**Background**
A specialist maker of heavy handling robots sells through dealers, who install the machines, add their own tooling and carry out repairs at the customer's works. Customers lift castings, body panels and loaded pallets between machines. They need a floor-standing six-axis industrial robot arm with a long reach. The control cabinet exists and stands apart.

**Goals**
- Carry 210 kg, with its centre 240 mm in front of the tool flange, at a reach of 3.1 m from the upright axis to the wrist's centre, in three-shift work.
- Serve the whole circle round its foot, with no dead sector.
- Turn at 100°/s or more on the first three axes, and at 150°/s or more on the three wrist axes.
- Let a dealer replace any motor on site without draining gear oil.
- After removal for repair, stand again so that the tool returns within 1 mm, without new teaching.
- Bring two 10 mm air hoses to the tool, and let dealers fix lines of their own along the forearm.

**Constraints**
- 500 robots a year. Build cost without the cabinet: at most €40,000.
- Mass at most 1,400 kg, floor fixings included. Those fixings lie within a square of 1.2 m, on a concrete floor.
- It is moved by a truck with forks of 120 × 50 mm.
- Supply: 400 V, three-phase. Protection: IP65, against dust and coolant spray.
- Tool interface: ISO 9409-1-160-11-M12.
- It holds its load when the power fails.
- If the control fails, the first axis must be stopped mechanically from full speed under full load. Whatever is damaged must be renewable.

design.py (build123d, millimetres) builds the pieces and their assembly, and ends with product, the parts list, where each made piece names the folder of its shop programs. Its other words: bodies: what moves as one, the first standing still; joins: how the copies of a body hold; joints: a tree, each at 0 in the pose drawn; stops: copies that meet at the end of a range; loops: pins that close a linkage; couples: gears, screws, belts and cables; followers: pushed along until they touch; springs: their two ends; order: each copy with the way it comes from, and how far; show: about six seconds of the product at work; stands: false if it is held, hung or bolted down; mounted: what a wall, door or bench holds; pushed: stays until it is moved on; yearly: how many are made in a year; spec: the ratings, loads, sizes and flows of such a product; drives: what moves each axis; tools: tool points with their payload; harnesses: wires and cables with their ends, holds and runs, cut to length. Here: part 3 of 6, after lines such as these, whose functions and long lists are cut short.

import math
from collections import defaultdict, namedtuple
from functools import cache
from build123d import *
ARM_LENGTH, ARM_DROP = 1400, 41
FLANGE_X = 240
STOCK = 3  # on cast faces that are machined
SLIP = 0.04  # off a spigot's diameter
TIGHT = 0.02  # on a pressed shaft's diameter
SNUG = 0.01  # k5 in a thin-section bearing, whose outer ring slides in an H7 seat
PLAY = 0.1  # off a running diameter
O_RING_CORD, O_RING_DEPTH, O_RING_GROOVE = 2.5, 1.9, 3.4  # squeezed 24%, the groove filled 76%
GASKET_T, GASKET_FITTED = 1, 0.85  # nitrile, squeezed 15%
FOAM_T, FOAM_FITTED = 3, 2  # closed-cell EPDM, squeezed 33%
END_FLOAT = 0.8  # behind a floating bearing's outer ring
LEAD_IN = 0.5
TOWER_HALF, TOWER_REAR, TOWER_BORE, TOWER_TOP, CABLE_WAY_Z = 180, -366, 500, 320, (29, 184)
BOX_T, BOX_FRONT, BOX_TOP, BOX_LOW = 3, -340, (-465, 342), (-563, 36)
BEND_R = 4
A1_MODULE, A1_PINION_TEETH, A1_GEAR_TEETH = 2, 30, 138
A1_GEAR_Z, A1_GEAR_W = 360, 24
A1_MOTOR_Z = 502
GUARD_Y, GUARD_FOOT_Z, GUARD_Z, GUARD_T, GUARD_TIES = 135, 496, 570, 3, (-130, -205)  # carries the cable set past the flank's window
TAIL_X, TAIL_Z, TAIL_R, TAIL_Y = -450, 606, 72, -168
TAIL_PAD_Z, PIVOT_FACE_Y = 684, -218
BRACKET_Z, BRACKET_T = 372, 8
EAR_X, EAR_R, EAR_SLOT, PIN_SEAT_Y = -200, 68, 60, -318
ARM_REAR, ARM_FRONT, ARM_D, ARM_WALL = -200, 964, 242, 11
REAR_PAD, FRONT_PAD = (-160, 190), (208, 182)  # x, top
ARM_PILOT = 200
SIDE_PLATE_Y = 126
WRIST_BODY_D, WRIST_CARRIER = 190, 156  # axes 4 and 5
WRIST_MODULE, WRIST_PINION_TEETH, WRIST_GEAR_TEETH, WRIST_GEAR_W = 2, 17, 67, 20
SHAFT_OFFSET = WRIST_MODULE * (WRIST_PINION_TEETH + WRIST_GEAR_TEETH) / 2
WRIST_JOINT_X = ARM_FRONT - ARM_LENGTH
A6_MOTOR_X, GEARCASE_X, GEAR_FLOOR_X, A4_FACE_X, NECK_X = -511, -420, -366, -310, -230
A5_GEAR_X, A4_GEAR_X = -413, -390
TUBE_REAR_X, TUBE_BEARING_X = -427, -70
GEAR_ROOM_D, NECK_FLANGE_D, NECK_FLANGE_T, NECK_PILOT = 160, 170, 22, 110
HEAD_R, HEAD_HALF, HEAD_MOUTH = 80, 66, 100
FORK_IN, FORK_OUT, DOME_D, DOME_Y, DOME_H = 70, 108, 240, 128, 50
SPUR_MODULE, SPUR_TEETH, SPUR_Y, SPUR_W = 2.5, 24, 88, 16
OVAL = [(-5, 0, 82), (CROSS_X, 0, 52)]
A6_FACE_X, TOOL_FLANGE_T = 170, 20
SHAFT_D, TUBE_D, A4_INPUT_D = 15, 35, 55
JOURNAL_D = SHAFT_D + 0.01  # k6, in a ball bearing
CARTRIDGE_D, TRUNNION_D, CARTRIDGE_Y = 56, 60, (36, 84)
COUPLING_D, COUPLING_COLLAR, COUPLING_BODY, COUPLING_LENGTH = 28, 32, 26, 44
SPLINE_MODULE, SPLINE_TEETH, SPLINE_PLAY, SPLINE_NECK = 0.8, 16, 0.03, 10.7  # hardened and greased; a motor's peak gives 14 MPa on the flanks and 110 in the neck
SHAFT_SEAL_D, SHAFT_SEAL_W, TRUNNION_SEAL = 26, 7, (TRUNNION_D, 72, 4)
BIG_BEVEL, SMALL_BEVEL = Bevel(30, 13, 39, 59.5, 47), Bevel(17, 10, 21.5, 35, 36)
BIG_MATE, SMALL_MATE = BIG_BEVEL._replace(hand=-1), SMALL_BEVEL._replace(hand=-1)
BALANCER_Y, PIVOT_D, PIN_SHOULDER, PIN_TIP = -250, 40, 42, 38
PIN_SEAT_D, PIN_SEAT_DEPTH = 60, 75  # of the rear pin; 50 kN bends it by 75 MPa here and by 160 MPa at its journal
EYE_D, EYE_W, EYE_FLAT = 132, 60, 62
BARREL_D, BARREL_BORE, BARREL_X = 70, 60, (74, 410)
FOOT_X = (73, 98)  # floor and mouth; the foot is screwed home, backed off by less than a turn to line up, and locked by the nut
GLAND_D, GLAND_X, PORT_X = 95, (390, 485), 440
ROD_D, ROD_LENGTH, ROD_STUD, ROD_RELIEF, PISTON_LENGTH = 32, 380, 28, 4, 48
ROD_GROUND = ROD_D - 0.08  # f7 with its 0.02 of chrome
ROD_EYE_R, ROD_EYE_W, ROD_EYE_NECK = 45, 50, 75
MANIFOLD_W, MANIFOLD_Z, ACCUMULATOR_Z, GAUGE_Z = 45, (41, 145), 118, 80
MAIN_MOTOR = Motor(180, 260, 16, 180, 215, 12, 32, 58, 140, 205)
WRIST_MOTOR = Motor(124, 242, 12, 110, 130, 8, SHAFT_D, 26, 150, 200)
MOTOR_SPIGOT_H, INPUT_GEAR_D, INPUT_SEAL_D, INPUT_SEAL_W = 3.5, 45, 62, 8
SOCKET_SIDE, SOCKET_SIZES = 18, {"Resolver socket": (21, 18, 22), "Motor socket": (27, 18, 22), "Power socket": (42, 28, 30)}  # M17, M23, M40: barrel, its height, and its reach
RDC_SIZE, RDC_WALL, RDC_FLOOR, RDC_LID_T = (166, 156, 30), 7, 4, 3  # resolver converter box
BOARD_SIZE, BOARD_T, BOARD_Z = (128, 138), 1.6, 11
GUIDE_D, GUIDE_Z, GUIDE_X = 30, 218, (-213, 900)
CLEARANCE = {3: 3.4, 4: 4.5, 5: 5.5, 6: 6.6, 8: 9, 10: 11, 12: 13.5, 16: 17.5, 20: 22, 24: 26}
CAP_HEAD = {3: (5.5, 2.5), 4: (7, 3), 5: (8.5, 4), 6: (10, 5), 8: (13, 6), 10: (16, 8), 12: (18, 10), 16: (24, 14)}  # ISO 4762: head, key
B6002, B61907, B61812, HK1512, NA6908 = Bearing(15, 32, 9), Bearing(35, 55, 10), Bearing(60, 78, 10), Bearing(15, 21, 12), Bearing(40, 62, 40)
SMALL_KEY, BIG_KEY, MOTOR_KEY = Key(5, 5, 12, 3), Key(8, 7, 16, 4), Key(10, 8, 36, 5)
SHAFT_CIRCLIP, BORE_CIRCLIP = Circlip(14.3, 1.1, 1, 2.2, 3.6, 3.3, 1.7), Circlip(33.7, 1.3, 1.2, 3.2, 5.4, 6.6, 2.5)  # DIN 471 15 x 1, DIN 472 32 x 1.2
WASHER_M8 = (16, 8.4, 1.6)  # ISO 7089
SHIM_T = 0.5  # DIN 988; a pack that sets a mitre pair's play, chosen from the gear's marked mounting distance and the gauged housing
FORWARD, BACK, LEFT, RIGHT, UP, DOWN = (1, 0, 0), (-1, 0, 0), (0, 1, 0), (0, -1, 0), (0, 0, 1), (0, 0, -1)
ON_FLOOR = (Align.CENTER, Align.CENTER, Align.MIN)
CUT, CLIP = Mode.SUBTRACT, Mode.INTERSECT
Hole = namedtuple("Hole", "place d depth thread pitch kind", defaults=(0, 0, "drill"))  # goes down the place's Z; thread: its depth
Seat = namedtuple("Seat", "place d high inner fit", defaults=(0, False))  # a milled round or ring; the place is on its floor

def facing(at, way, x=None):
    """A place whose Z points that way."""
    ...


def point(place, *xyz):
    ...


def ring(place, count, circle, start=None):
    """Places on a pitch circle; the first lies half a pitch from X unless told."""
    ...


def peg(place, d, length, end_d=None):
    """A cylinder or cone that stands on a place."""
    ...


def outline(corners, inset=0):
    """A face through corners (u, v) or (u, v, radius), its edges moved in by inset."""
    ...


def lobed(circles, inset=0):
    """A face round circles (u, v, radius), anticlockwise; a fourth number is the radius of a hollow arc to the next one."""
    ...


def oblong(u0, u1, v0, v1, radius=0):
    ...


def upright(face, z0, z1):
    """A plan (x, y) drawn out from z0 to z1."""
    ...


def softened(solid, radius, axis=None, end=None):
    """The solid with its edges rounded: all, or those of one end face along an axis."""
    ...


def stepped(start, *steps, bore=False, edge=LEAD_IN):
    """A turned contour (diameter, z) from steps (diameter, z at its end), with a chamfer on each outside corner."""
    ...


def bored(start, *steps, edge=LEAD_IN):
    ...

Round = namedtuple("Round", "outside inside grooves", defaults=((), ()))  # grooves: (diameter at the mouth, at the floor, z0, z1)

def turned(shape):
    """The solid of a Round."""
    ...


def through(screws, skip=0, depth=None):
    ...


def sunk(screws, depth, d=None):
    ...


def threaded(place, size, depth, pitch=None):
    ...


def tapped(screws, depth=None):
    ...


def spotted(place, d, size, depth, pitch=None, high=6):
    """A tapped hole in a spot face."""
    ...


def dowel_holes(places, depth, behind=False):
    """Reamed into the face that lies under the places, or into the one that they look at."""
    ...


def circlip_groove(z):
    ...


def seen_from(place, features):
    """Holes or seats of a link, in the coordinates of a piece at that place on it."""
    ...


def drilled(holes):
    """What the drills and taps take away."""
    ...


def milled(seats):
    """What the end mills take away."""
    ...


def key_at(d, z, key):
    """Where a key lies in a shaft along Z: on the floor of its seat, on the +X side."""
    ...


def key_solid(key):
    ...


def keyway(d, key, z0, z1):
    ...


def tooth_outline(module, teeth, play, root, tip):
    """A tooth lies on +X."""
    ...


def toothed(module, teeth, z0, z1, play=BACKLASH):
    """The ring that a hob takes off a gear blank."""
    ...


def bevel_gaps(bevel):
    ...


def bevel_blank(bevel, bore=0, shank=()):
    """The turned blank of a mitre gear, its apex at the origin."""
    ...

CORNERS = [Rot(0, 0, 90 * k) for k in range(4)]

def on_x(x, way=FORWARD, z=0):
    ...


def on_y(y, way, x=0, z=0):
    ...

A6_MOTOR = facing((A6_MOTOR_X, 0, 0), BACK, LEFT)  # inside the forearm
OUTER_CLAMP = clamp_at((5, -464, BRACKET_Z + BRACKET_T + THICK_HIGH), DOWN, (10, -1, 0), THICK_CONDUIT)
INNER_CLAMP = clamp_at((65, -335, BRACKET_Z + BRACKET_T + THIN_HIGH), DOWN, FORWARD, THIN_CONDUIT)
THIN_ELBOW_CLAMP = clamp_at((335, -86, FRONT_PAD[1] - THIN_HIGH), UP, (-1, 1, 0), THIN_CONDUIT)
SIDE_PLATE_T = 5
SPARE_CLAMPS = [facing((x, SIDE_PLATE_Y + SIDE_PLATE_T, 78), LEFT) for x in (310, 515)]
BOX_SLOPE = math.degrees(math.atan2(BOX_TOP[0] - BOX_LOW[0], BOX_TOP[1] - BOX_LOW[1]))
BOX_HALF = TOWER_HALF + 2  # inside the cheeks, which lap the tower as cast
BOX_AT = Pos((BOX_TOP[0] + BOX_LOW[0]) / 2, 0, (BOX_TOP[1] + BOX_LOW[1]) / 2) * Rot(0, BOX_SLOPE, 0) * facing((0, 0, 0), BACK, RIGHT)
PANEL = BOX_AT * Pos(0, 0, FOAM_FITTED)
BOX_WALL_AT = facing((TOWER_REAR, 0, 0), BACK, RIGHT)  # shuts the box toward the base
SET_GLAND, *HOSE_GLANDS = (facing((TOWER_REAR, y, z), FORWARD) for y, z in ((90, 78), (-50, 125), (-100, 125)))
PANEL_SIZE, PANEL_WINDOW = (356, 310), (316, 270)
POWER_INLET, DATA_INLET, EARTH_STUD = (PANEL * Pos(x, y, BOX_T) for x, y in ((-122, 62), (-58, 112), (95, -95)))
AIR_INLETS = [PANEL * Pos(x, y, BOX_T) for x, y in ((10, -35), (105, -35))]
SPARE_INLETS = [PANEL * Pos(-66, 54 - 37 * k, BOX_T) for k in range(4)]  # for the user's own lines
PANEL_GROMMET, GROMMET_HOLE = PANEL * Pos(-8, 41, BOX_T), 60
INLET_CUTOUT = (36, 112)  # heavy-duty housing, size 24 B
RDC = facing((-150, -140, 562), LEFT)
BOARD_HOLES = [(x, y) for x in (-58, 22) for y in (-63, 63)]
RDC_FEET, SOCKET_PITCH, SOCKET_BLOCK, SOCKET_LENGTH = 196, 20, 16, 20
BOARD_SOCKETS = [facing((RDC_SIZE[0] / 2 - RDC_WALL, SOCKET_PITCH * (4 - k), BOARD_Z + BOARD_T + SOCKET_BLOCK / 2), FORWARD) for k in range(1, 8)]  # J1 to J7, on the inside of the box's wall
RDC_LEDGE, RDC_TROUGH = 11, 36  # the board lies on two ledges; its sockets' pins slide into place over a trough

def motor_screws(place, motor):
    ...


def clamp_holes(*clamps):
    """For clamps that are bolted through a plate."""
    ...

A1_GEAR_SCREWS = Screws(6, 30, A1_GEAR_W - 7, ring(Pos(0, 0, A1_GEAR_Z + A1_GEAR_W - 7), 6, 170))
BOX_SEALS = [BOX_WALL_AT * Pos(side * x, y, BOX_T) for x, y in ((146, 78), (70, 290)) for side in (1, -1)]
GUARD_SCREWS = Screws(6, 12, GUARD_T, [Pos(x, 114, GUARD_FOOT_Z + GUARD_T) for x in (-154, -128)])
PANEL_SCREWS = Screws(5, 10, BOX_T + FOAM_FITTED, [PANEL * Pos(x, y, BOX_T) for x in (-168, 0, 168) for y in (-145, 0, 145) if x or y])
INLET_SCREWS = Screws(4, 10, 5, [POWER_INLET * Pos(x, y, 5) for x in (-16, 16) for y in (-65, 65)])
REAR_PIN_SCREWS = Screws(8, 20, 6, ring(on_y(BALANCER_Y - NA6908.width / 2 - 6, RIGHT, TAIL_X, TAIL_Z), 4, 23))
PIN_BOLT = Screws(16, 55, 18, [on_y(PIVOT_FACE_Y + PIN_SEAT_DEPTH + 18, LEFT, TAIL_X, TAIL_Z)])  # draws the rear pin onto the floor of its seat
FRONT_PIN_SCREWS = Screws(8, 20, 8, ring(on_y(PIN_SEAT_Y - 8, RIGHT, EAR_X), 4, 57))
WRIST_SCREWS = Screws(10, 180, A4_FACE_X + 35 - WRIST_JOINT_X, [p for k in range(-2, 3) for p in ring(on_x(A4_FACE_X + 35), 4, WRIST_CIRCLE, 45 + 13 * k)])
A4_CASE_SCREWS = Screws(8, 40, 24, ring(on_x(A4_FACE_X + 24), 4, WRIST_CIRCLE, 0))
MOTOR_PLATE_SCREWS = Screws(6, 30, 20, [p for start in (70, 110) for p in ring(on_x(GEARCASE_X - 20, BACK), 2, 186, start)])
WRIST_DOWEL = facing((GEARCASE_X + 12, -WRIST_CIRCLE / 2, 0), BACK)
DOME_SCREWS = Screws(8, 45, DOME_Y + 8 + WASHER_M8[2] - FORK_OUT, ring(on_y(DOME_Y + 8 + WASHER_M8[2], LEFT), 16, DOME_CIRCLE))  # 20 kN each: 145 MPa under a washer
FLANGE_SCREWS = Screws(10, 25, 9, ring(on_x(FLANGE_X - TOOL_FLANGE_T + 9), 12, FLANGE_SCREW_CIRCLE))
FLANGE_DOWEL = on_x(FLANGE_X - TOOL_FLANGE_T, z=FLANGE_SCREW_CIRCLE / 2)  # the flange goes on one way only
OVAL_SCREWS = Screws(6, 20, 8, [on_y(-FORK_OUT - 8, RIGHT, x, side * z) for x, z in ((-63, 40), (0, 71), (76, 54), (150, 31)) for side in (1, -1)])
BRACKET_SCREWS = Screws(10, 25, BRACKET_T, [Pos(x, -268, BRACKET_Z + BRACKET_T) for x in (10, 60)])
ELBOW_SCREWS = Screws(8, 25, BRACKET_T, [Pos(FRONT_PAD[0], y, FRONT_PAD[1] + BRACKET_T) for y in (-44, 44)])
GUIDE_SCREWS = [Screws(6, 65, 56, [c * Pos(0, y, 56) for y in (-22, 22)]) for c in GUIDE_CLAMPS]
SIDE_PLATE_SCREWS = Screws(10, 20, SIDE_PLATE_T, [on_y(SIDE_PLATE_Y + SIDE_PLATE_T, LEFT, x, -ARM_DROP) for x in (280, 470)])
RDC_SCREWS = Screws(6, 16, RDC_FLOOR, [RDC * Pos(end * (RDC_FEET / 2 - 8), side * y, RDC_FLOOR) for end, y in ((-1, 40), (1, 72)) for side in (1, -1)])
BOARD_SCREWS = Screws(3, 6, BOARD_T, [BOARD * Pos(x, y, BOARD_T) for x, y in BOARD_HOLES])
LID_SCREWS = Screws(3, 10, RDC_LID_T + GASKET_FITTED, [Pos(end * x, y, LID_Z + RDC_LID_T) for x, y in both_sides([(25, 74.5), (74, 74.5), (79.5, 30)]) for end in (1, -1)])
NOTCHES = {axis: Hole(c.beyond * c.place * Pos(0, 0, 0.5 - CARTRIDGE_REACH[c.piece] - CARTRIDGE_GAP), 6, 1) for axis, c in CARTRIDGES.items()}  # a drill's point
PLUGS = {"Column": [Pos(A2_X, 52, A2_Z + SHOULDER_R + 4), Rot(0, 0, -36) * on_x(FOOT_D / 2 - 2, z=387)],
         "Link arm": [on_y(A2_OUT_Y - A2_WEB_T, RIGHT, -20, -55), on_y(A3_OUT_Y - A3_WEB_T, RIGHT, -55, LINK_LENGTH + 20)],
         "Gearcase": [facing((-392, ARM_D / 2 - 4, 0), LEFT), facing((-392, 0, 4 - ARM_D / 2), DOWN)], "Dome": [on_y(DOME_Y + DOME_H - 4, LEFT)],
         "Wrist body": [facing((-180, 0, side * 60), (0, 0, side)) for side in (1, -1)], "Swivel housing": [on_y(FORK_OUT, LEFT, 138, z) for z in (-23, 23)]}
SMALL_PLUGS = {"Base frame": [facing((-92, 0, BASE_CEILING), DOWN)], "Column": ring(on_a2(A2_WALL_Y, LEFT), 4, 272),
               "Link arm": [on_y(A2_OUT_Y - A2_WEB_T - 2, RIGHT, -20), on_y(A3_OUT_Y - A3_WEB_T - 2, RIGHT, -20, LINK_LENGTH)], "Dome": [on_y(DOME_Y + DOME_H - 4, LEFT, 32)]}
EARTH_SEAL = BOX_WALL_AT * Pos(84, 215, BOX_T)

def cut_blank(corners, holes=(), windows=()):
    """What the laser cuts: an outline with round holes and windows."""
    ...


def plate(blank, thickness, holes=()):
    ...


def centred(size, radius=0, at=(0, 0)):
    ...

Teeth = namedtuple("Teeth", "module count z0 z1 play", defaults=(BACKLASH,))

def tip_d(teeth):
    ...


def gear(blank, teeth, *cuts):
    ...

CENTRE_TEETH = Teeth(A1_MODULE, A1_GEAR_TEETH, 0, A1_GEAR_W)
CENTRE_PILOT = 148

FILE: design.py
CENTRE_GEAR = Round(stepped(0, (tip_d(CENTRE_TEETH), A1_GEAR_W), edge=0), bored(0, (CENTRE_PILOT, A1_GEAR_SCREWS.grip), (186, A1_GEAR_W)))
CENTRE_HOLES = seen_from(Pos(0, 0, A1_GEAR_Z), through(A1_GEAR_SCREWS))


def make_centre_gear():
    return gear(CENTRE_GEAR, CENTRE_TEETH, *drilled(CENTRE_HOLES))


A1_TEETH = Teeth(A1_MODULE, A1_PINION_TEETH, 0, A1_GEAR_W + 2)
A1_PINION_LENGTH, A1_PINION_BORE = A1_MOTOR_Z - A1_GEAR_Z - 4, 56
A1_PINION = Round(stepped(0, (tip_d(A1_TEETH), A1_TEETH.z1), (54, A1_PINION_LENGTH), edge=0), bored(0, (41, A1_PINION_LENGTH - A1_PINION_BORE), (MAIN_MOTOR.shaft - 2 * TIGHT, A1_PINION_LENGTH)))


def make_a1_pinion():
    return gear(A1_PINION, A1_TEETH, keyway(MAIN_MOTOR.shaft, MOTOR_KEY, 0, A1_PINION_LENGTH))


# The connector box is a strip folded into roof, sloping back and floor; two cheeks and a wall are welded to it, tight all round
BOX_BACK = (2 * BOX_HALF, math.dist(BOX_TOP, BOX_LOW))
ROOF_ANGLE, FLOOR_ANGLE = 90 - BOX_SLOPE, 90 + BOX_SLOPE
ROOF_SETBACK, FLOOR_SETBACK = ((BEND_R + BOX_T) * math.tan(math.radians(angle / 2)) for angle in (ROOF_ANGLE, FLOOR_ANGLE))
BOX_BACK_OUTLINE = oblong(-BOX_BACK[0] / 2, BOX_BACK[0] / 2, FLOOR_SETBACK - BOX_BACK[1] / 2, BOX_BACK[1] / 2 - ROOF_SETBACK)
BOX_WINDOW = centred(PANEL_WINDOW, 10)
CLINCH_NUTS = {4: (5.4, 7.9), 5: (6.4, 8.7)}  # shank, body


def clinch_holes(screws):
    return [Hole(p * Pos(0, 0, -screws.grip), CLINCH_NUTS[screws.size][0], BOX_T + 1) for p in screws.places]


def folded(base, flaps, thickness):
    """A sheet that lies under its flat face; flaps: the edge that each hangs on (Y points away from the face), its angle and its blank."""
    hinge = Axis((0, 0, -thickness - BEND_R), BACK)
    with BuildPart() as sheet:
        extrude(base, amount=thickness, dir=DOWN)
        for edge, angle, blank in flaps:
            add(edge * Solid.revolve(Plane.XZ * outline(oblong(*flap_root(blank), -thickness, 0)), angle, hinge))
            add(edge * upright(blank, -thickness, 0).rotate(hinge, angle))
    return sheet.part


def flap_root(blank):
    return sorted(v.X for v in blank.vertices().group_by(Axis.Y)[0])


BOX_HOLES = seen_from(BOX_AT, clinch_holes(PANEL_SCREWS))


def connector_box_blanks():
    roof, floor = (outline(oblong(-BOX_HALF, BOX_HALF, 0, length)) for length in (BOX_FRONT - BOX_TOP[0] - ROOF_SETBACK, TOWER_REAR - BOX_T - BOX_LOW[0] - FLOOR_SETBACK))
    return cut_blank(BOX_BACK_OUTLINE, windows=[BOX_WINDOW]), [(Pos(0, BOX_BACK[1] / 2 - ROOF_SETBACK), ROOF_ANGLE, roof), (Pos(0, FLOOR_SETBACK - BOX_BACK[1] / 2) * Rot(0, 0, 180), FLOOR_ANGLE, floor)]


def make_connector_box():
    with BuildPart() as box:
        add(folded(*connector_box_blanks(), BOX_T))
        add(drilled(BOX_HOLES), mode=CUT)
    return box.part


CHEEKS_AT = [on_y(y, RIGHT) for y in (BOX_HALF + BOX_T, -BOX_HALF)]


def box_cheek_blank():
    return cut_blank([(*BOX_LOW, BEND_R + BOX_T), (BOX_FRONT, BOX_LOW[1]), (BOX_FRONT, BOX_TOP[1]), (*BOX_TOP, BEND_R + BOX_T)])


def make_box_cheek():
    return plate(box_cheek_blank(), BOX_T)


def box_wall_blank():
    holes = [Hole(SET_GLAND, 50.4, BOX_T), *(Hole(p, 20.4, BOX_T) for p in HOSE_GLANDS), *(Hole(p, CLEARANCE[8], BOX_T) for p in (*BOX_SEALS, EARTH_SEAL))]
    return cut_blank(oblong(-BOX_HALF, BOX_HALF, CABLE_WAY_Z[0], BOX_TOP[1] - BOX_T), seen_from(BOX_WALL_AT, holes))


def make_box_wall():
    return plate(box_wall_blank(), BOX_T)


PANEL_SPACER = (9, 5.3, FOAM_FITTED)


def panel_gasket_blank():
    return cut_blank(centred(PANEL_SIZE, 5), seen_from(PANEL, [Hole(p, PANEL_SPACER[0], FOAM_T) for p in PANEL_SCREWS.places]), [BOX_WINDOW])


def make_panel_gasket():
    return plate(panel_gasket_blank(), FOAM_T)


PANEL_HOLES = seen_from(PANEL, [*clinch_holes(INLET_SCREWS), Hole(EARTH_STUD, 8.2, BOX_T + 1), *(threaded(p, 20, 6, 1) for p in (DATA_INLET, *AIR_INLETS, *SPARE_INLETS))])


def connector_panel_blank():
    return cut_blank(centred(PANEL_SIZE, 5), seen_from(PANEL, [*through(PANEL_SCREWS), Hole(PANEL_GROMMET, GROMMET_HOLE, BOX_T)]), [centred(INLET_CUTOUT, 2, point(PANEL.inverse() * POWER_INLET))])


def make_connector_panel():
    return plate(connector_panel_blank(), BOX_T, PANEL_HOLES)


GUARD_AT = facing((0, GUARD_Y + GUARD_T, GUARD_Z), LEFT, BACK)

def cable_guard_blanks():
    """A shield with two pairs of slots for ties, on a leg with a folded foot."""
    (near, _, _), (far, _, across_foot) = (point(GUARD_AT.inverse() * p) for p in GUARD_SCREWS.places[::-1])
    leg, bend = (near - 11, far + 11), GUARD_FOOT_Z + GUARD_T + BEND_R - GUARD_Z
    front, rear = -GUARD_TIES[0] - 26, -GUARD_TIES[1] + 18
    shield = [(leg[0], bend), (leg[1], bend), (leg[1], -24, 8), (rear, -24, 8), (rear, 24, 8), (front, 24, 8), (front, -24, 5), (leg[0], -24, 5)]
    foot = cut_blank([(-leg[1], 0), (-leg[0], 0), (-leg[0], 28, 5), (-leg[1], 28, 5)], [Hole(Pos(-x, -across_foot - GUARD_T - BEND_R), CLEARANCE[6], GUARD_T) for x in (near, far)])
    return cut_blank(shield, windows=[centred((10, 4), at=(-x, y)) for x in GUARD_TIES for y in (-12, 12)]), [(Pos(0, bend) * Rot(0, 0, 180), 90, foot)]


def make_cable_guard():
    return folded(*cable_guard_blanks(), GUARD_T)


BRACKET_AT = Pos(35, -370, BRACKET_Z)


def conduit_bracket_blank():
    return cut_blank([(-43, 116, 10), (-65, -120, 20), (5, -120, 20), (57, 20, 30), (49, 116, 10)], seen_from(BRACKET_AT, through(BRACKET_SCREWS) + clamp_holes(OUTER_CLAMP, INNER_CLAMP)))


def make_conduit_bracket():
    return plate(conduit_bracket_blank(), BRACKET_T)


def clamp_plate_blank():
    return cut_blank(oblong(-25, 70, -28, 28, 6), [Hole(Location(), CLEARANCE[10], BRACKET_T)])


def make_clamp_plate():
    return plate(clamp_plate_blank(), BRACKET_T)


RDC_ROOM = (RDC_SIZE[0] - 2 * RDC_WALL, RDC_SIZE[1] - 2 * RDC_WALL)
RDC_CORNER = 4.5
RDC_POCKETS = {"room for the board": (0, RDC_ROOM, RDC_SIZE[2], BOARD_Z),  # middle, size, top, floor
               "room between the ledges": (0, (RDC_ROOM[0], RDC_ROOM[1] - 2 * RDC_LEDGE), BOARD_Z, RDC_FLOOR),
               "trough under the sockets": ((RDC_ROOM[0] - RDC_TROUGH) / 2, (RDC_TROUGH, RDC_ROOM[1]), BOARD_Z, RDC_FLOOR)}
RDC_HOLES = [*seen_from(RDC, through(RDC_SCREWS)), *tapped(BOARD_SCREWS), *tapped(LID_SCREWS), *(Hole(p * Pos(0, 0, RDC_WALL), 12.2, RDC_WALL + 0.5) for p in BOARD_SOCKETS)]


def make_converter_box():
    with BuildPart() as box:
        Box(*RDC_SIZE, align=ON_FLOOR)
        Box(RDC_FEET, RDC_SIZE[1], RDC_FLOOR, align=ON_FLOOR)
        for x, size, _, floor in RDC_POCKETS.values():
            with BuildSketch(Plane.XY.offset(floor)), Locations((x, 0)):
                RectangleRounded(*size, RDC_CORNER)
            extrude(amount=RDC_SIZE[2], mode=CUT)
        add(drilled(RDC_HOLES), mode=CUT)
    return box.part


def converter_lid_blank():
    return cut_blank(centred(RDC_SIZE, 2), through(LID_SCREWS))


def make_converter_lid():
    return plate(converter_lid_blank(), RDC_LID_T)


def lid_gasket_blank():
    return cut_blank(centred(RDC_SIZE, 2), through(LID_SCREWS), [centred(RDC_ROOM, RDC_CORNER)])


def make_lid_gasket():
    return plate(lid_gasket_blank(), GASKET_T)


BOARD_CORNER = 4
BOARD_OUTLINE = [(sx * (BOARD_SIZE[0] / 2 - a), sy * (BOARD_SIZE[1] / 2 - b)) for sx, sy in ((1, 1), (-1, 1), (-1, -1), (1, -1)) for a, b in [(0, BOARD_CORNER), (BOARD_CORNER, 0)][::sx * sy]]


def make_converter_board():
    return plate(cut_blank(BOARD_OUTLINE, [Hole(Pos(*h), 3.2, BOARD_T) for h in BOARD_HOLES]), BOARD_T)


# ================================================================ counterbalance; its turned pieces lie along Z from the rear pivot
PIN_COLLAR = PIVOT_FACE_Y - BALANCER_Y - NA6908.width / 2
REAR_PIN_AT = on_y(PIVOT_FACE_Y, RIGHT, TAIL_X, TAIL_Z)
REAR_PIN = Round([*stepped(-PIN_SEAT_DEPTH, (PIN_SEAT_D + 3 * TIGHT, 0), edge=1), (54, 1), (51, 3), (50, 6), (50, PIN_COLLAR), (PIVOT_D + 0.6, PIN_COLLAR), (PIVOT_D, PIN_COLLAR + 0.3),
                  (PIVOT_D, PIN_COLLAR + NA6908.width - 1), (PIVOT_D - 2, PIN_COLLAR + NA6908.width)])
REAR_PIN_HOLES = seen_from(REAR_PIN_AT, tapped(REAR_PIN_SCREWS) + tapped(PIN_BOLT))


def holed(blank, holes, seats=()):
    with BuildPart() as piece:
        add(turned(blank))
        if seats:
            add(milled(seats), mode=CUT)
        add(drilled(holes), mode=CUT)
    return piece.part


def make_rear_pin():
    return holed(REAR_PIN, REAR_PIN_HOLES)


RETAINER_AT = REAR_PIN_AT * Pos(0, 0, PIN_COLLAR + NA6908.width)
RETAINER = Round(stepped(0, (60, REAR_PIN_SCREWS.grip)))
RETAINER_HOLES = seen_from(RETAINER_AT, through(REAR_PIN_SCREWS))


def make_retaining_plate():
    return holed(RETAINER, RETAINER_HOLES)


FRONT_PIN_AT = on_y(PIN_SEAT_Y, RIGHT, EAR_X)
FRONT_PIN_STEPS = [(PIN_TIP - SLIP / 2, PIN_SEAT_Y - BALANCER_Y - NA6908.width / 2), (PIVOT_D + 0.01, PIN_SEAT_Y - BALANCER_Y + NA6908.width / 2), (PIN_SHOULDER - SLIP / 2, 0)]
FRONT_PIN = Round(stepped(-127, *FRONT_PIN_STEPS, (72, FRONT_PIN_SCREWS.grip), edge=0.3))
FRONT_PIN_HOLES = seen_from(FRONT_PIN_AT, through(FRONT_PIN_SCREWS))


def make_front_pin():
    return holed(FRONT_PIN, FRONT_PIN_HOLES)


# One each side, centred in the rod eye: it backs the bearing's inner ring against the link arm's ear, and keeps the eye off that ear
THRUST_RING = Round(stepped(NA6908.width / 2, (48, NA6908.width / 2 + 1), (NA6908.outside - 2 * PLAY, ROD_EYE_W / 2 + 0.3), (76, EAR_SLOT / 2 - PLAY), edge=0.3),
                    bored(NA6908.width / 2, (PIN_SHOULDER + PLAY / 2, EAR_SLOT / 2 - PLAY), edge=0.3))


def make_thrust_ring():
    return turned(THRUST_RING)


CYLINDER_EYE = Round(stepped(-EYE_W / 2, (EYE_D, EYE_W / 2), edge=3), bored(-EYE_W / 2, (56, -NA6908.width / 2), (NA6908.outside - 2 * TIGHT, EYE_W / 2)))
NIPPLE_AT = Rot(0, 0, 140) * on_x(EYE_D / 2)
EYE_SEATS = [Seat(on_x(EYE_FLAT), 90, 5)]
EYE_HOLES = [Hole(on_x(EYE_FLAT), 20, 12), threaded(NIPPLE_AT, 6, 9), Hole(NIPPLE_AT, 4, 36)]


def make_cylinder_eye():
    return holed(CYLINDER_EYE, EYE_HOLES, EYE_SEATS)


BARREL_PITCH, BARREL_THREAD = 2, 38
CYLINDER_FOOT = Round(stepped(EYE_FLAT - 10, (20 - PLAY, EYE_FLAT), (80, FOOT_X[1]), edge=1),
                      bored(EYE_FLAT - 10, (0, FOOT_X[0]), (BARREL_D, FOOT_X[1]), edge=0), [(BARREL_D, BARREL_D + 1, FOOT_X[0], FOOT_X[0] + 6)])
BREATHER_AT = on_x(40, z=(EYE_FLAT + FOOT_X[0]) / 2)
FOOT_VENT = [threaded(BREATHER_AT, 6, 9)._replace(depth=18), Hole(Pos(25, 0, FOOT_X[0]), 3, 5)]  # vents the room behind the piston


def make_cylinder_foot():
    return holed(CYLINDER_FOOT, FOOT_VENT)


BARREL = Round(stepped(BARREL_X[0], (BARREL_D, BARREL_X[1]), edge=1), bored(BARREL_X[0], (BARREL_BORE, BARREL_X[1]), edge=1),
               [(BARREL_D, BARREL_D - 3, BARREL_X[0] + BARREL_THREAD, BARREL_X[0] + BARREL_THREAD + 6)])


def make_barrel():
    return turned(BARREL)


ROD_SEAL_X, SEAL_W, WIPER_W, ROD_BUSH = 449, 8, 5, (36 + TIGHT, ROD_D + SLIP, 20)  # the bush as it sits in its 36 H7 seat: 0.08 over the chromed rod
ROD_BUSH_X, ROD_LAND = GLAND_X[1] - WIPER_W - ROD_BUSH[2], ROD_D + 3 * PLAY
NOSE_D, NOSE_X = 62, 472
ROD_SEAL_GROOVE, BEAD_GROOVE = (ROD_LAND, ROD_D + 10, ROD_SEAL_X, ROD_SEAL_X + SEAL_W), (NOSE_D, NOSE_D - 2, NOSE_X + 4, NOSE_X + 8)
CYLINDER_HEAD = Round(stepped(GLAND_X[0], (GLAND_D, NOSE_X), (NOSE_D, GLAND_X[1]), edge=1),
                      bored(GLAND_X[0], (BARREL_D + PLAY, BARREL_X[1]), (52, ROD_SEAL_X - 3), (ROD_LAND, ROD_BUSH_X), (ROD_BUSH[0] - TIGHT, GLAND_X[1] - WIPER_W), (ROD_D + 10, GLAND_X[1])),
                      [ROD_SEAL_GROOVE, BEAD_GROOVE])
PORTS = [Rot(0, 0, angle) * on_x(MANIFOLD_Z[0], z=PORT_X) for angle in (0, 180)]
HEAD_SEATS = [Seat(p, 68, 8) for p in PORTS]
HEAD_HOLES = [Hole(p, 10, 18) for p in PORTS]


def make_cylinder_head():
    return holed(CYLINDER_HEAD, HEAD_HOLES, HEAD_SEATS)


MANIFOLD_LENGTH = MANIFOLD_Z[1] - MANIFOLD_Z[0]
ACCUMULATOR_PORT = on_x(-MANIFOLD_W / 2, BACK, ACCUMULATOR_Z - MANIFOLD_Z[0])
SIDE_PORTS = [on_y(side * MANIFOLD_W / 2, (0, side, 0), z=GAUGE_Z - MANIFOLD_Z[0]) for side in (1, -1)]
BLEED_PORT = Pos(0, 0, MANIFOLD_LENGTH)
MANIFOLD_HOLES = [Hole(Rot(180, 0, 0), 10, ACCUMULATOR_Z - MANIFOLD_Z[0]), threaded(BLEED_PORT, 8, 10, 1)._replace(depth=22), threaded(ACCUMULATOR_PORT, 22, 22, 1.5),
                  *(threaded(p, 12, 15, 1.5) for p in SIDE_PORTS)]


def make_manifold():
    with BuildPart() as block:
        Box(MANIFOLD_W, MANIFOLD_W, MANIFOLD_LENGTH, align=ON_FLOOR)
        for cut in drilled(MANIFOLD_HOLES):
            add(cut, mode=CUT)
    return block.part


STUD_D, STUD_PITCH = 24, 2
GUIDE_RING = (BARREL_BORE - SLIP, BARREL_BORE - 3, 5.9)  # the piston rides on two of these
PISTON = Round(stepped(0, (BARREL_BORE - 0.5, PISTON_LENGTH), edge=1), grooves=[(BARREL_BORE, BARREL_BORE - 10, 20, 20 + SEAL_W), *((BARREL_BORE, GUIDE_RING[1], z, z + 6) for z in (6, 36))])
PISTON_HOLES = [threaded(Pos(0, 0, PISTON_LENGTH), STUD_D, ROD_STUD + 3, STUD_PITCH), *(Hole(p, 6, 7) for p in ring(Rot(180, 0, 0), 2, 40))]  # all blind: no oil passes


def make_piston():
    return holed(PISTON, PISTON_HOLES)


PISTON_ROD = Round(stepped(-ROD_STUD, (STUD_D, 0), (ROD_GROUND, ROD_LENGTH), (STUD_D, ROD_LENGTH + ROD_STUD), edge=1.5),
                   grooves=[(STUD_D, STUD_D - 3, -ROD_RELIEF, 0), (STUD_D, STUD_D - 3, ROD_LENGTH, ROD_LENGTH + ROD_RELIEF)])


def make_piston_rod():
    return turned(PISTON_ROD)


ROD_EYE_OUTLINE = [(0, 0, ROD_EYE_R, 30), (4 - ROD_EYE_NECK, 20, 4), (4 - ROD_EYE_NECK, -20, 4, 30)]
ROD_EYE_SEAT = Seat(Pos(0, 0, -ROD_EYE_W / 2 - 1), NA6908.outside - 2 * TIGHT, ROD_EYE_W + 1, 0, True)
ROD_NIPPLE_AT = Rot(0, 0, 100) * on_x(ROD_EYE_R)
ROD_EYE_HOLES = [threaded(on_x(-ROD_EYE_NECK, BACK), STUD_D, ROD_STUD + 3, STUD_PITCH), threaded(ROD_NIPPLE_AT, 6, 8)._replace(depth=16)]


def make_rod_eye():
    with BuildPart() as eye:
        extrude(lobed(ROD_EYE_OUTLINE), amount=ROD_EYE_W / 2, both=True)
        add(milled([ROD_EYE_SEAT]) + drilled(ROD_EYE_HOLES), mode=CUT)
    return eye.part


# ================================================================ on and in the forearm
ELBOW_AT = Pos(FRONT_PAD[0], 0, FRONT_PAD[1])
ELBOW_TAPS = seen_from(ELBOW_AT, tapped(GUIDE_SCREWS[1]))


def elbow_bracket_blank():
    return cut_blank([(-26, 58, 14), (-26, -80, 30), (40, -124, 30), (158, -124, 20), (158, -54, 14), (26, -54, 20), (26, 58, 14)],
                     seen_from(ELBOW_AT, through(ELBOW_SCREWS) + clamp_holes(THIN_ELBOW_CLAMP)))


def make_elbow_bracket():
    return plate(elbow_bracket_blank(), BRACKET_T, ELBOW_TAPS)


SIDE_PLATE_AT = on_y(SIDE_PLATE_Y + SIDE_PLATE_T, RIGHT, 400)


def side_plate_blank():
    return cut_blank([(-145, -62, 4), (100, -62, 4), (110, 0, 20), (200, 130, 4), (-180, 130, 4)], seen_from(SIDE_PLATE_AT, through(SIDE_PLATE_SCREWS) + clamp_holes(*SPARE_CLAMPS)))


def make_side_plate():
    return plate(side_plate_blank(), SIDE_PLATE_T)


def tube(d, bore, length):
    with BuildPart() as piece:
        with BuildSketch():
            Circle(d / 2)
            Circle(bore / 2, mode=CUT)
        extrude(amount=length)
    return piece.part


GUIDE_TUBE = (GUIDE_D, GUIDE_D - 5, GUIDE_X[1] - GUIDE_X[0])


def make_guide_tube():
    return tube(*GUIDE_TUBE)


COUPLING_GAP = 4  # from a motor's flange
SPACER_LENGTH, PINION_CIRCLIP_Z = 6.5, 442  # back from the wrist's centre
PINION_SPACER_Z = PINION_CIRCLIP_Z + SHAFT_CIRCLIP.thickness + PLAY / 2
SPRING_SEAT, SPRING_D, SPRING_WIRE, SPRING_COILS, SPRING_FITTED, SPRING_FREE = 3.5, 25, 1.6, 3, 11.45, 20
SPLINE_END, SPLINE_RUN_OUT = 484, 11
# The connecting shafts are carbon tube, which whirls at 8000 rpm; with axes 4 and 5 kept to 150 degrees a second they run to 6100, and steel would whirl at half that.
# Each floats on its splines: a spring keeps it on the motor's shoulder and takes up 3 either way.
SHAFT_TUBE = (COUPLING_COLLAR, COUPLING_D, round(ARM_LENGTH - PINION_SPACER_Z - SPRING_SEAT - SPRING_FITTED - ARM_REAR - COUPLING_GAP - 2 * COUPLING_BODY))
COUPLING_BORE, FUNNEL = 12, (20, 4)
COUPLING = Round(stepped(0, (COUPLING_D, COUPLING_BODY - 4), (COUPLING_COLLAR, COUPLING_BODY), (COUPLING_D - 2 * PLAY, COUPLING_LENGTH)),
                 [(FUNNEL[0], 0), (COUPLING_BORE, FUNNEL[1]), (COUPLING_BORE, COUPLING_LENGTH - 2), (COUPLING_BORE + 4, COUPLING_LENGTH)])


def spline(z0, z1):
    return Teeth(SPLINE_MODULE, SPLINE_TEETH, z0, z1, SPLINE_PLAY)


def splined_end(spacer_z):
    """A shaft's end behind its spacer ring: the teeth, and the contour with a lead-in for the seal's lip and a neck for the hob."""
    neck = round(spacer_z + SPACER_LENGTH) + 1
    teeth = spline(neck + SPLINE_RUN_OUT, SPLINE_END)
    return teeth, [(JOURNAL_D, neck - 4), (SPLINE_NECK, neck), (SPLINE_NECK, teeth.z0), (tip_d(teeth), teeth.z0), (tip_d(teeth), teeth.z1 - 1.5), (tip_d(teeth) - 3, teeth.z1)]


def spline_broach():
    return tooth_outline(SPLINE_MODULE, SPLINE_TEETH, 0, COUPLING_BORE / 2 - 0.2, tip_d(spline(0, 0)) / 2 + 0.15)


def make_coupling():
    with BuildPart() as coupling:
        add(turned(COUPLING))
        extrude(Face(spline_broach()), amount=COUPLING_LENGTH, dir=UP, mode=CUT)
    return coupling.part


def make_coupling_spring():
    with BuildPart() as spring:
        with BuildLine():
            coil = Helix((SPRING_FITTED - SPRING_WIRE) / SPRING_COILS, SPRING_FITTED - SPRING_WIRE, SPRING_D / 2, center=(0, 0, SPRING_WIRE / 2))
        with BuildSketch(Plane(coil @ 0, z_dir=coil % 0)):
            Circle(SPRING_WIRE / 2)
        sweep(is_frenet=True)
    return spring.part


SPACER = Round(stepped(0, (20, 1.5), (COUPLING_D, SPRING_SEAT), (23, SPACER_LENGTH), edge=0.3), bored(0, (SHAFT_D + PLAY, SPACER_LENGTH), edge=0.3))


def make_spacer_ring():
    return turned(SPACER)


# ================================================================ wrist; its coaxial pieces lie along Z, backward from the wrist's centre
COAXIAL = facing((0, 0, 0), BACK, LEFT)
PINION_AXES = [Pos(0, -SHAFT_OFFSET), Pos(0, SHAFT_OFFSET)]  # A4 above, A5 below
PLATE_FRONT, PLATE_REAR, PLATE_HUB = -GEARCASE_X, -WRIST_JOINT_X, -A6_MOTOR_X
A6_SEAL_Z, A6_BEARING_Z, PINION_SEAL_Z = 436, 438, PLATE_REAR + 4
A6_BEARING_END, SMALL_SEAT = A6_BEARING_Z + B6002.width, B6002.outside - TIGHT  # N7
MOTOR_PLATE = Round(stepped(PLATE_FRONT - 3, (GEAR_ROOM_D - SLIP, PLATE_FRONT), (ARM_D, PLATE_REAR), (ARM_PILOT - SLIP, PINION_SEAL_Z), (150, PLATE_HUB)),
                    bored(PLATE_FRONT - 3, (B61907.outside, END_FLOAT - TUBE_REAR_X), (48, 2 - TUBE_REAR_X), (SHAFT_SEAL_D, A6_BEARING_Z), (SMALL_SEAT, A6_BEARING_END + 5),
                          (90, PLATE_HUB - 5), (WRIST_MOTOR.spigot, PLATE_HUB)),
                    [(SMALL_SEAT, BORE_CIRCLIP.groove, A6_BEARING_END, A6_BEARING_END + BORE_CIRCLIP.slot)])
MOTOR_PLATE_SEATS = [*(Seat(a * Pos(0, 0, PINION_SEAL_Z), 40, PLATE_HUB - PINION_SEAL_Z) for a in PINION_AXES),
                     *(Seat(a * Pos(0, 0, PINION_SEAL_Z - SHAFT_SEAL_W - LEAD_IN), SHAFT_SEAL_D, SHAFT_SEAL_W + LEAD_IN, 0, True) for a in PINION_AXES),
                     # the pinions' rear bearings float; the coupling springs keep the front ones on their floors
                     *(Seat(a * facing((0, 0, PLATE_FRONT + B6002.width + END_FLOAT), DOWN), B6002.outside, B6002.width + END_FLOAT + 3, 0, True) for a in PINION_AXES)]
MOTOR_PLATE_FIXINGS = seen_from(COAXIAL, through(MOTOR_PLATE_SCREWS))  # also hold it to be milled
MOTOR_PLATE_HOLES = [*seen_from(COAXIAL, through(WRIST_SCREWS, WRIST_SCREWS.grip - 16) + tapped(motor_screws(A6_MOTOR, WRIST_MOTOR)) + dowel_holes([WRIST_DOWEL * Pos(0, 0, 12)], 19, True)),
                     *(Hole(a * Pos(0, 0, PINION_SEAL_Z), 22, 12) for a in PINION_AXES)]


def make_motor_plate():
    return holed(MOTOR_PLATE, MOTOR_PLATE_HOLES + MOTOR_PLATE_FIXINGS, MOTOR_PLATE_SEATS)


GEARCASE_END = PLATE_FRONT
GEARCASE = Round(stepped(-A4_FACE_X, (ARM_D, GEARCASE_END), edge=1), bored(-A4_FACE_X, (WRIST_BODY_D + PLAY, 346), (72, -GEAR_FLOOR_X), (GEAR_ROOM_D, GEARCASE_END)), [(ARM_D, ARM_D - 2, 350, 353)])
GEARCASE_SEATS = [*(Seat(a * Pos(0, 0, -GEAR_FLOOR_X), 41, GEAR_FLOOR_X - GEARCASE_X) for a in PINION_AXES),
                  *(Seat(a * Pos(0, 0, -GEAR_FLOOR_X - B6002.width), SMALL_SEAT, B6002.width, 0, True) for a in PINION_AXES),
                  *(Seat(a * Pos(0, 0, -GEAR_FLOOR_X - B6002.width - 2), 27, 2) for a in PINION_AXES)]
GEARCASE_OIL_WAYS = [Hole(Pos(x, 0, -GEAR_FLOOR_X), 8, 22) for x in (-58, 58)]
GEARCASE_HOLES = seen_from(COAXIAL, [*through(WRIST_SCREWS, 35, 56), *(Hole(p * Pos(0, 0, -145) * Rot(180, 0, 0), CLEARANCE[10], 56) for p in WRIST_SCREWS.places),
                                     *(h for p, way in zip(PLUGS["Gearcase"], (40, 22)) for h in (*spotted(p, 24, 16, 16, 1.5), Hole(p, 8, way))),
                                     *tapped(A4_CASE_SCREWS), *tapped(MOTOR_PLATE_SCREWS)])
GEARCASE_DOWEL = seen_from(COAXIAL, dowel_holes([WRIST_DOWEL * Pos(0, 0, 12)], 14))
CORD_LINE = [(0, 0, GEAR_ROOM_D / 2 + 4), (0, SHAFT_OFFSET, 24.5), (0, 0, GEAR_ROOM_D / 2 + 4), (0, -SHAFT_OFFSET, 24.5)]  # the joint is metal to metal, with an O-ring round gears and pinions


def make_gearcase():
    with BuildPart() as case:
        add(holed(GEARCASE, GEARCASE_HOLES + GEARCASE_OIL_WAYS + GEARCASE_DOWEL, GEARCASE_SEATS))
        with BuildSketch(Plane.XY.offset(GEARCASE_END)):
            add(lobed(CORD_LINE, -O_RING_GROOVE / 2))
            add(lobed(CORD_LINE, O_RING_GROOVE / 2), mode=CUT)
        extrude(amount=-O_RING_DEPTH, mode=CUT)
    return case.part


def make_gearcase_seal():
    line = lobed(CORD_LINE).outer_wire()
    with BuildPart() as cord:
        with BuildSketch(Plane(line @ 0, z_dir=line % 0)):
            Circle(O_RING_CORD / 2)
        sweep(path=line)
    return cord.part


PINION_SPLINE, PINION_TAIL = splined_end(PINION_SPACER_Z)
A4_PINION_TEETH, A5_PINION_TEETH = (Teeth(WRIST_MODULE, WRIST_PINION_TEETH, -x - WRIST_GEAR_W - 1, 1 - x) for x in (A4_GEAR_X, A5_GEAR_X))


def pinion_blank(teeth):
    body = stepped(-GEAR_FLOOR_X - B6002.width, (JOURNAL_D, -GEAR_FLOOR_X), (20, teeth.z0), (tip_d(teeth), teeth.z1), (20, PLATE_FRONT), (JOURNAL_D, SPLINE_END))
    return Round(body[:-2] + PINION_TAIL, grooves=[circlip_groove(PINION_CIRCLIP_Z)])


def make_a4_pinion():
    return gear(pinion_blank(A4_PINION_TEETH), A4_PINION_TEETH, toothed(*PINION_SPLINE))


def make_a5_pinion():
    return gear(pinion_blank(A5_PINION_TEETH), A5_PINION_TEETH, toothed(*PINION_SPLINE))


WRIST_TEETH = Teeth(WRIST_MODULE, WRIST_GEAR_TEETH, 0, WRIST_GEAR_W)
A4_GEAR = Round(stepped(0, (tip_d(WRIST_TEETH), WRIST_GEAR_W), edge=0), bored(0, (A4_INPUT_D - TIGHT, WRIST_GEAR_W)))
A5_GEAR = Round(stepped(0, (tip_d(WRIST_TEETH), WRIST_GEAR_W), (44, WRIST_GEAR_W + 4), edge=0), bored(0, (TUBE_D - TIGHT, WRIST_GEAR_W + 4)))


def make_a4_gear():
    return gear(A4_GEAR, WRIST_TEETH, keyway(A4_INPUT_D, BIG_KEY, 0, WRIST_GEAR_W))


def make_a5_gear():
    return gear(A5_GEAR, WRIST_TEETH, keyway(TUBE_D, BIG_KEY, 0, WRIST_GEAR_W + 4))


A5_TUBE = Round(stepped(BIG_BEVEL.front, (TUBE_D + SNUG, -TUBE_BEARING_X), (40, -A5_GEAR_X - WRIST_GEAR_W), (TUBE_D + SNUG, -TUBE_REAR_X)),
                bored(BIG_BEVEL.front, (HK1512.outside, BIG_BEVEL.front + HK1512.width + 1), (20, -TUBE_REAR_X)))
TUBE_KEYS = [key_at(TUBE_D, z, BIG_KEY) for z in (50, 405)]


def keyed(blank, keys, key):
    with BuildPart() as shaft:
        add(turned(blank))
        add([k * key_solid(key) for k in keys], mode=CUT)
    return shaft.part


def make_a5_tube():
    return keyed(A5_TUBE, TUBE_KEYS, BIG_KEY)


A6_CIRCLIPS = (SMALL_BEVEL.front - SHAFT_CIRCLIP.slot, SMALL_BEVEL.back, A6_BEARING_Z - SHAFT_CIRCLIP.slot, A6_BEARING_END)  # each side of gear and bearing
A6_SPACER_Z = A6_BEARING_END + SHAFT_CIRCLIP.thickness + PLAY / 2
A6_SPLINE, A6_TAIL = splined_end(A6_SPACER_Z)
A6_SHAFT = Round(stepped(SMALL_BEVEL.front - 3.5, (JOURNAL_D, SPLINE_END))[:-2] + A6_TAIL, grooves=[circlip_groove(z) for z in A6_CIRCLIPS])
A6_SHAFT_KEY = key_at(SHAFT_D, 28.5, SMALL_KEY)


def make_a6_shaft():
    return gear(A6_SHAFT, A6_SPLINE, A6_SHAFT_KEY * key_solid(SMALL_KEY))


def mitre_gear(bevel, blank, cut):
    with BuildPart() as piece:
        add(turned(blank))
        add(bevel_gaps(bevel), mode=CUT)
        add(cut, mode=CUT)
    return piece.part


BIG_MITRE, SMALL_MITRE = bevel_blank(BIG_BEVEL, TUBE_D - TIGHT), bevel_blank(SMALL_BEVEL, SHAFT_D)
CROSS_SHOULDER, CROSS_CIRCLIP, CROSS_END = CARTRIDGE_Y[0] - SHIM_T, SPUR_Y + SPUR_W + SHIM_T, SPUR_Y + SPUR_W + 4
SPUR_SEAT_D = SHAFT_D - 0.01  # g6: the spur gear slides on by hand
CROSS_SHAFT = bevel_blank(SMALL_BEVEL, shank=[(20, SMALL_BEVEL.back), (20, CROSS_SHOULDER), (JOURNAL_D, CROSS_SHOULDER), (JOURNAL_D, CARTRIDGE_Y[1] - 1), (SPUR_SEAT_D, CARTRIDGE_Y[1] - 1),
                                              (SPUR_SEAT_D, CROSS_END - LEAD_IN), (SHAFT_D - 1, CROSS_END)])
CROSS_SHAFT = CROSS_SHAFT._replace(grooves=[circlip_groove(CROSS_CIRCLIP)])
CROSS_KEY = key_at(SHAFT_D, SPUR_Y + 6, SMALL_KEY)


def make_a5_bevel_gear():
    return mitre_gear(BIG_BEVEL, BIG_MITRE, keyway(TUBE_D, BIG_KEY, 30, BIG_BEVEL.back))


def make_a5_input_gear():
    return mitre_gear(BIG_MATE, BIG_MITRE, keyway(TUBE_D, BIG_KEY, 30, BIG_BEVEL.back))


def make_a6_bevel_gear():
    return mitre_gear(SMALL_BEVEL, SMALL_MITRE, keyway(SHAFT_D, SMALL_KEY, 15, SMALL_BEVEL.back))


def make_cross_shaft():
    return mitre_gear(SMALL_MATE, CROSS_SHAFT, CROSS_KEY * key_solid(SMALL_KEY))


BEARING_SLEEVE = Round(stepped(CARTRIDGE_Y[0], (CARTRIDGE_D + 2 * TIGHT, HEAD_HALF), (TRUNNION_D + SNUG, CARTRIDGE_Y[1])),
                       bored(CARTRIDGE_Y[0], (SMALL_SEAT, CARTRIDGE_Y[0] + B6002.width), (27, CARTRIDGE_Y[1] - B6002.width), (SMALL_SEAT, CARTRIDGE_Y[1])))
PULLER_HOLES = [threaded(p, 6, 12) for p in ring(Pos(0, 0, CARTRIDGE_Y[1]), 2, 46)]  # the sleeve is pressed in and drawn out by its rim, with the spur gear off


def make_bearing_sleeve():
    return holed(BEARING_SLEEVE, PULLER_HOLES)


SPUR = Teeth(SPUR_MODULE, SPUR_TEETH, 0, SPUR_W)
SPUR_HUB = CARTRIDGE_Y[1] - SPUR_Y
SPUR_GEAR = Round(stepped(SPUR_HUB, (22, 0), (tip_d(SPUR), SPUR_W), edge=0), bored(SPUR_HUB, (SHAFT_D, SPUR_W)))
IDLER_SEAT, IDLER_COLLAR = 13, 7
IDLER_CIRCLIP_Z = IDLER_SEAT - B6002.width - BORE_CIRCLIP.slot
IDLER_GEAR = Round(stepped(0, (tip_d(SPUR), SPUR_W), edge=0), bored(0, (SMALL_SEAT, IDLER_SEAT), (27, SPUR_W)),
                   [(SMALL_SEAT, BORE_CIRCLIP.groove, IDLER_CIRCLIP_Z, IDLER_CIRCLIP_Z + BORE_CIRCLIP.slot)])
IDLER_SHANK_D = 12.03  # s6: it stays tight and shuts in the oil while the tooth load reverses
IDLER_AXLE = Round(stepped(-14, (IDLER_SHANK_D, 0), (20, IDLER_COLLAR), (JOURNAL_D, IDLER_COLLAR + B6002.width + 3)), grooves=[circlip_groove(IDLER_COLLAR + B6002.width)])


def make_spur_gear():
    return gear(SPUR_GEAR, SPUR, keyway(SHAFT_D, SMALL_KEY, SPUR_HUB, SPUR_W))


def make_idler_gear():
    return gear(IDLER_GEAR, SPUR)


def make_idler_pin():
    return turned(IDLER_AXLE)


DOME_AT, DOME_RIM, DOME_WALL, DOME_PILOT = on_y(DOME_Y, LEFT), 14, 7, 11

def dome_body(stock=0):
    with BuildPart() as dome:
        with BuildSketch(Plane.XZ):
            with BuildLine():
                bore = WRIST_BODY_D / 2 - stock
                Polyline((14, DOME_H), (0, DOME_H), (0, DOME_H - 20), (16, DOME_H - 20), (20, DOME_H - DOME_WALL - 1))
                ThreePointArc((20, DOME_H - DOME_WALL - 1), (55, DOME_H - DOME_WALL - 6), (88, 27))
                Polyline((88, 27), *([] if stock else [(bore - 5, DOME_PILOT), (bore, DOME_PILOT)]), (bore - stock / 4, -stock), (DOME_D / 2, -stock), (DOME_D / 2 - 0.4, DOME_RIM))
                ThreePointArc((DOME_D / 2 - 0.4, DOME_RIM), (115.5, 24), (106, 30))
                ThreePointArc((106, 30), (58, DOME_H - 5.5), (14, DOME_H))
            make_face()
        revolve(axis=Axis.Z)
    return dome.part


DOME_WASHERS = DOME_SCREWS._replace(places=[p * Pos(0, 0, -WASHER_M8[2]) for p in DOME_SCREWS.places])
DOME_HOLES = seen_from(DOME_AT, [*sunk(DOME_WASHERS, 26, 17), *through(DOME_WASHERS, depth=9), *spotted(PLUGS["Dome"][0], 24, 16, 20, 1.5), *spotted(SMALL_PLUGS["Dome"][0], 12, 8, 10, 1)])


def make_dome():
    with BuildPart() as dome:
        add(dome_body())
        add(drilled(DOME_HOLES), mode=CUT)
    return dome.part


COVER_AT, COVER_H, COVER_WALL = on_y(-FORK_OUT - GASKET_FITTED, RIGHT), 16, 7


def oval_cover_casting(stock=STOCK):
    with BuildPart() as cover:
        add(Solid.make_loft([(Plane.XY.offset(z) * lobed(OVAL, z / 8)).outer_wire() for z in (-stock, COVER_H)], ruled=True))
        fillet(cover.faces().sort_by(Axis.Z)[-1].edges(), 9)
        add(Solid.make_loft([(Plane.XY.offset(z) * lobed(OVAL, 20 + z / 2)).outer_wire() for z in (-stock, COVER_H - COVER_WALL)], ruled=True), mode=CUT)
    return cover.part


COVER_HOLES = seen_from(COVER_AT, sunk(OVAL_SCREWS, 9) + through(OVAL_SCREWS))


def make_oval_cover():
    with BuildPart() as cover:
        add(oval_cover_casting(0))
        add(drilled(COVER_HOLES), mode=CUT)
    return cover.part


def cover_gasket_blank():
    with BuildSketch() as blank:
        add(lobed(OVAL, 0.5))
        add(lobed(OVAL, 19), mode=CUT)
        with Locations([point(h.place)[:2] for h in seen_from(COVER_AT, through(OVAL_SCREWS))]):
            Circle(CLEARANCE[OVAL_SCREWS.size] / 2, mode=CUT)
    return blank.sketch.face()


def make_cover_gasket():
    return plate(cover_gasket_blank(), GASKET_T)


# ISO 9409-1-160-11-M12: rim 200 h8, recess 100 H7, eleven M12 and a 12 H7 locating hole on a 160 circle
FLANGE_AT, FLANGE_CIRCLE, A6_PILOT = on_x(FLANGE_X - TOOL_FLANGE_T), 160, 90
TOOL_FLANGE = Round(stepped(0, (200 - SLIP, TOOL_FLANGE_T), edge=1), bored(0, (A6_PILOT, 5), (0, TOOL_FLANGE_T - 8), (100, TOOL_FLANGE_T)), [(200, 194, 7, 10)])
FLANGE_HOLES = [*seen_from(FLANGE_AT, sunk(FLANGE_SCREWS, 11) + through(FLANGE_SCREWS)), Hole(Pos(FLANGE_CIRCLE / 2, 0, TOOL_FLANGE_T), 12, TOOL_FLANGE_T + 3, kind="ream"),
                *(threaded(p, 12, TOOL_FLANGE_T + 4) for p in ring(Pos(0, 0, TOOL_FLANGE_T), 12, FLANGE_CIRCLE, 0)[1:]), *seen_from(FLANGE_AT, [NOTCHES[6], *dowel_holes([FLANGE_DOWEL], 13, True)])]


def make_tool_flange():
    return holed(TOOL_FLANGE, FLANGE_HOLES)


# ================================================================ bought units
def plain(start, *steps, bore=0):
    """A stepped round body without chamfers."""
    return turned(Round(stepped(start, *steps, edge=0), bored(start, (bore, steps[-1][1]), edge=0) if bore else ()))


def chamfered_square(side, corner, radius=3):
    half = side / 2
    return [(sx * (half - a), sy * (half - b), radius) for sx, sy in ((1, 1), (-1, 1), (-1, -1), (1, -1)) for a, b in [(0, corner), (corner, 0)][::sx * sy]]


def motor_rooms(motor):
    """Diameter, start and end of magnet pack, brake and resolver."""
    return [(round(motor.side * d), round(motor.length * a), round(motor.length * b)) for d, a, b in ((0.5, 0.14, 0.56), (0.66, 0.6, 0.75), (0.36, 0.83, 0.91))]


def motor_sockets(motor):
    """Power socket and resolver socket: Z out of the motor's side, X toward its flange."""
    return [facing((motor.side / 2, side * SOCKET_SIDE, z), FORWARD, DOWN) for side, z in ((1, motor.power_at), (-1, motor.resolver_at))]


def socket_taps(motor):
    return [Hole(p, 16, 8, 7, 1, "flat") for p in motor_sockets(motor)]


def make_stator(motor):
    main, journal = motor is MAIN_MOTOR, motor.shaft + 8 + PLAY
    seam, back = round(motor.length * 0.7), motor.length - 14
    rear, corner = (158, 42) if main else (motor.side, 30)
    with BuildPart() as stator:
        add(upright(outline(chamfered_square(motor.side, 8)), 0, motor.flange_t))
        add(upright(outline(chamfered_square(motor.side, 22 if main else 14)), motor.flange_t, seam))
        notch = motor.circle / 2 / math.sqrt(2) - CAP_HEAD[motor.screw][0] / 2 - 4
        add([c * upright(outline(oblong(notch, 150, notch, 150, 10)), motor.flange_t, seam if main else seam - 30) for c in CORNERS], mode=CUT)
        add(upright(outline(chamfered_square(rear - 6, corner)), seam, seam + 2))
        add(softened(upright(outline(chamfered_square(rear, corner, 6)), seam + 2, back), 4, Axis.Z, -1))
        if main:
            add(peg(motor_sockets(motor)[1] * Rot(180, 0, 0), 32, 20))
            add([peg(p, 9, 6) for p in ring(Pos(0, 0, back - 5), 4, 138)], mode=CUT)
        else:  # the key reaches the flange's screws through the cap
            add([peg(p, 9, motor.length) for p in motor_screws(Location(), motor).places], mode=CUT)
        add(upright(outline(centred((200, 200))) - outline(chamfered_square(rear, corner, 6), 1.5), back - 13, back - 11.5), mode=CUT)  # seam of the resolver's cover
        add([c * upright(outline(oblong(motor.side / 2 - 1.5, 100, -motor.side / 5, motor.side / 5)), motor.flange_t + 14, seam - 34) for c in CORNERS], mode=CUT)  # sunk panels
        add(softened(peg(Pos(0, 0, back), 46 if main else 36, 14), 4, Axis.Z, -1))  # cap over the shaft's rear end
        add(peg(Pos(0, 0, -MOTOR_SPIGOT_H), motor.spigot - SLIP, MOTOR_SPIGOT_H))
        rooms = [step for d, z0, z1 in motor_rooms(motor) for step in ((journal, z0 - 0.1), (d + 1, z1 + 0.1))]
        add(plain(-4, *rooms), mode=CUT)
        add(drilled(through(motor_screws(Location(), motor)) + socket_taps(motor)), mode=CUT)
    return stator.part


def make_rotor(motor):
    (d, z0, z1), _, (_, _, end) = motor_rooms(motor)
    teeth = spline(-motor.shaft_length, -COUPLING_GAP)
    with BuildPart() as rotor:
        add(plain(-motor.shaft_length, (motor.shaft if motor is MAIN_MOTOR else tip_d(teeth), -COUPLING_GAP), (motor.shaft + 8, z0), (d, z1), (motor.shaft + 8, end)))
        if motor is MAIN_MOTOR:
            add(key_at(motor.shaft, -motor.shaft_length / 2 - 2, MOTOR_KEY) * key_solid(MOTOR_KEY))
        else:
            add(toothed(*teeth), mode=CUT)
    return rotor.part


def make_motor_insert(motor, room):
    """The brake (1) or the resolver (2)."""
    d, z0, z1 = motor_rooms(motor)[room]
    return plain(z0 - 0.1, (d + 1, z1 + 0.1), bore=motor.shaft + 9)
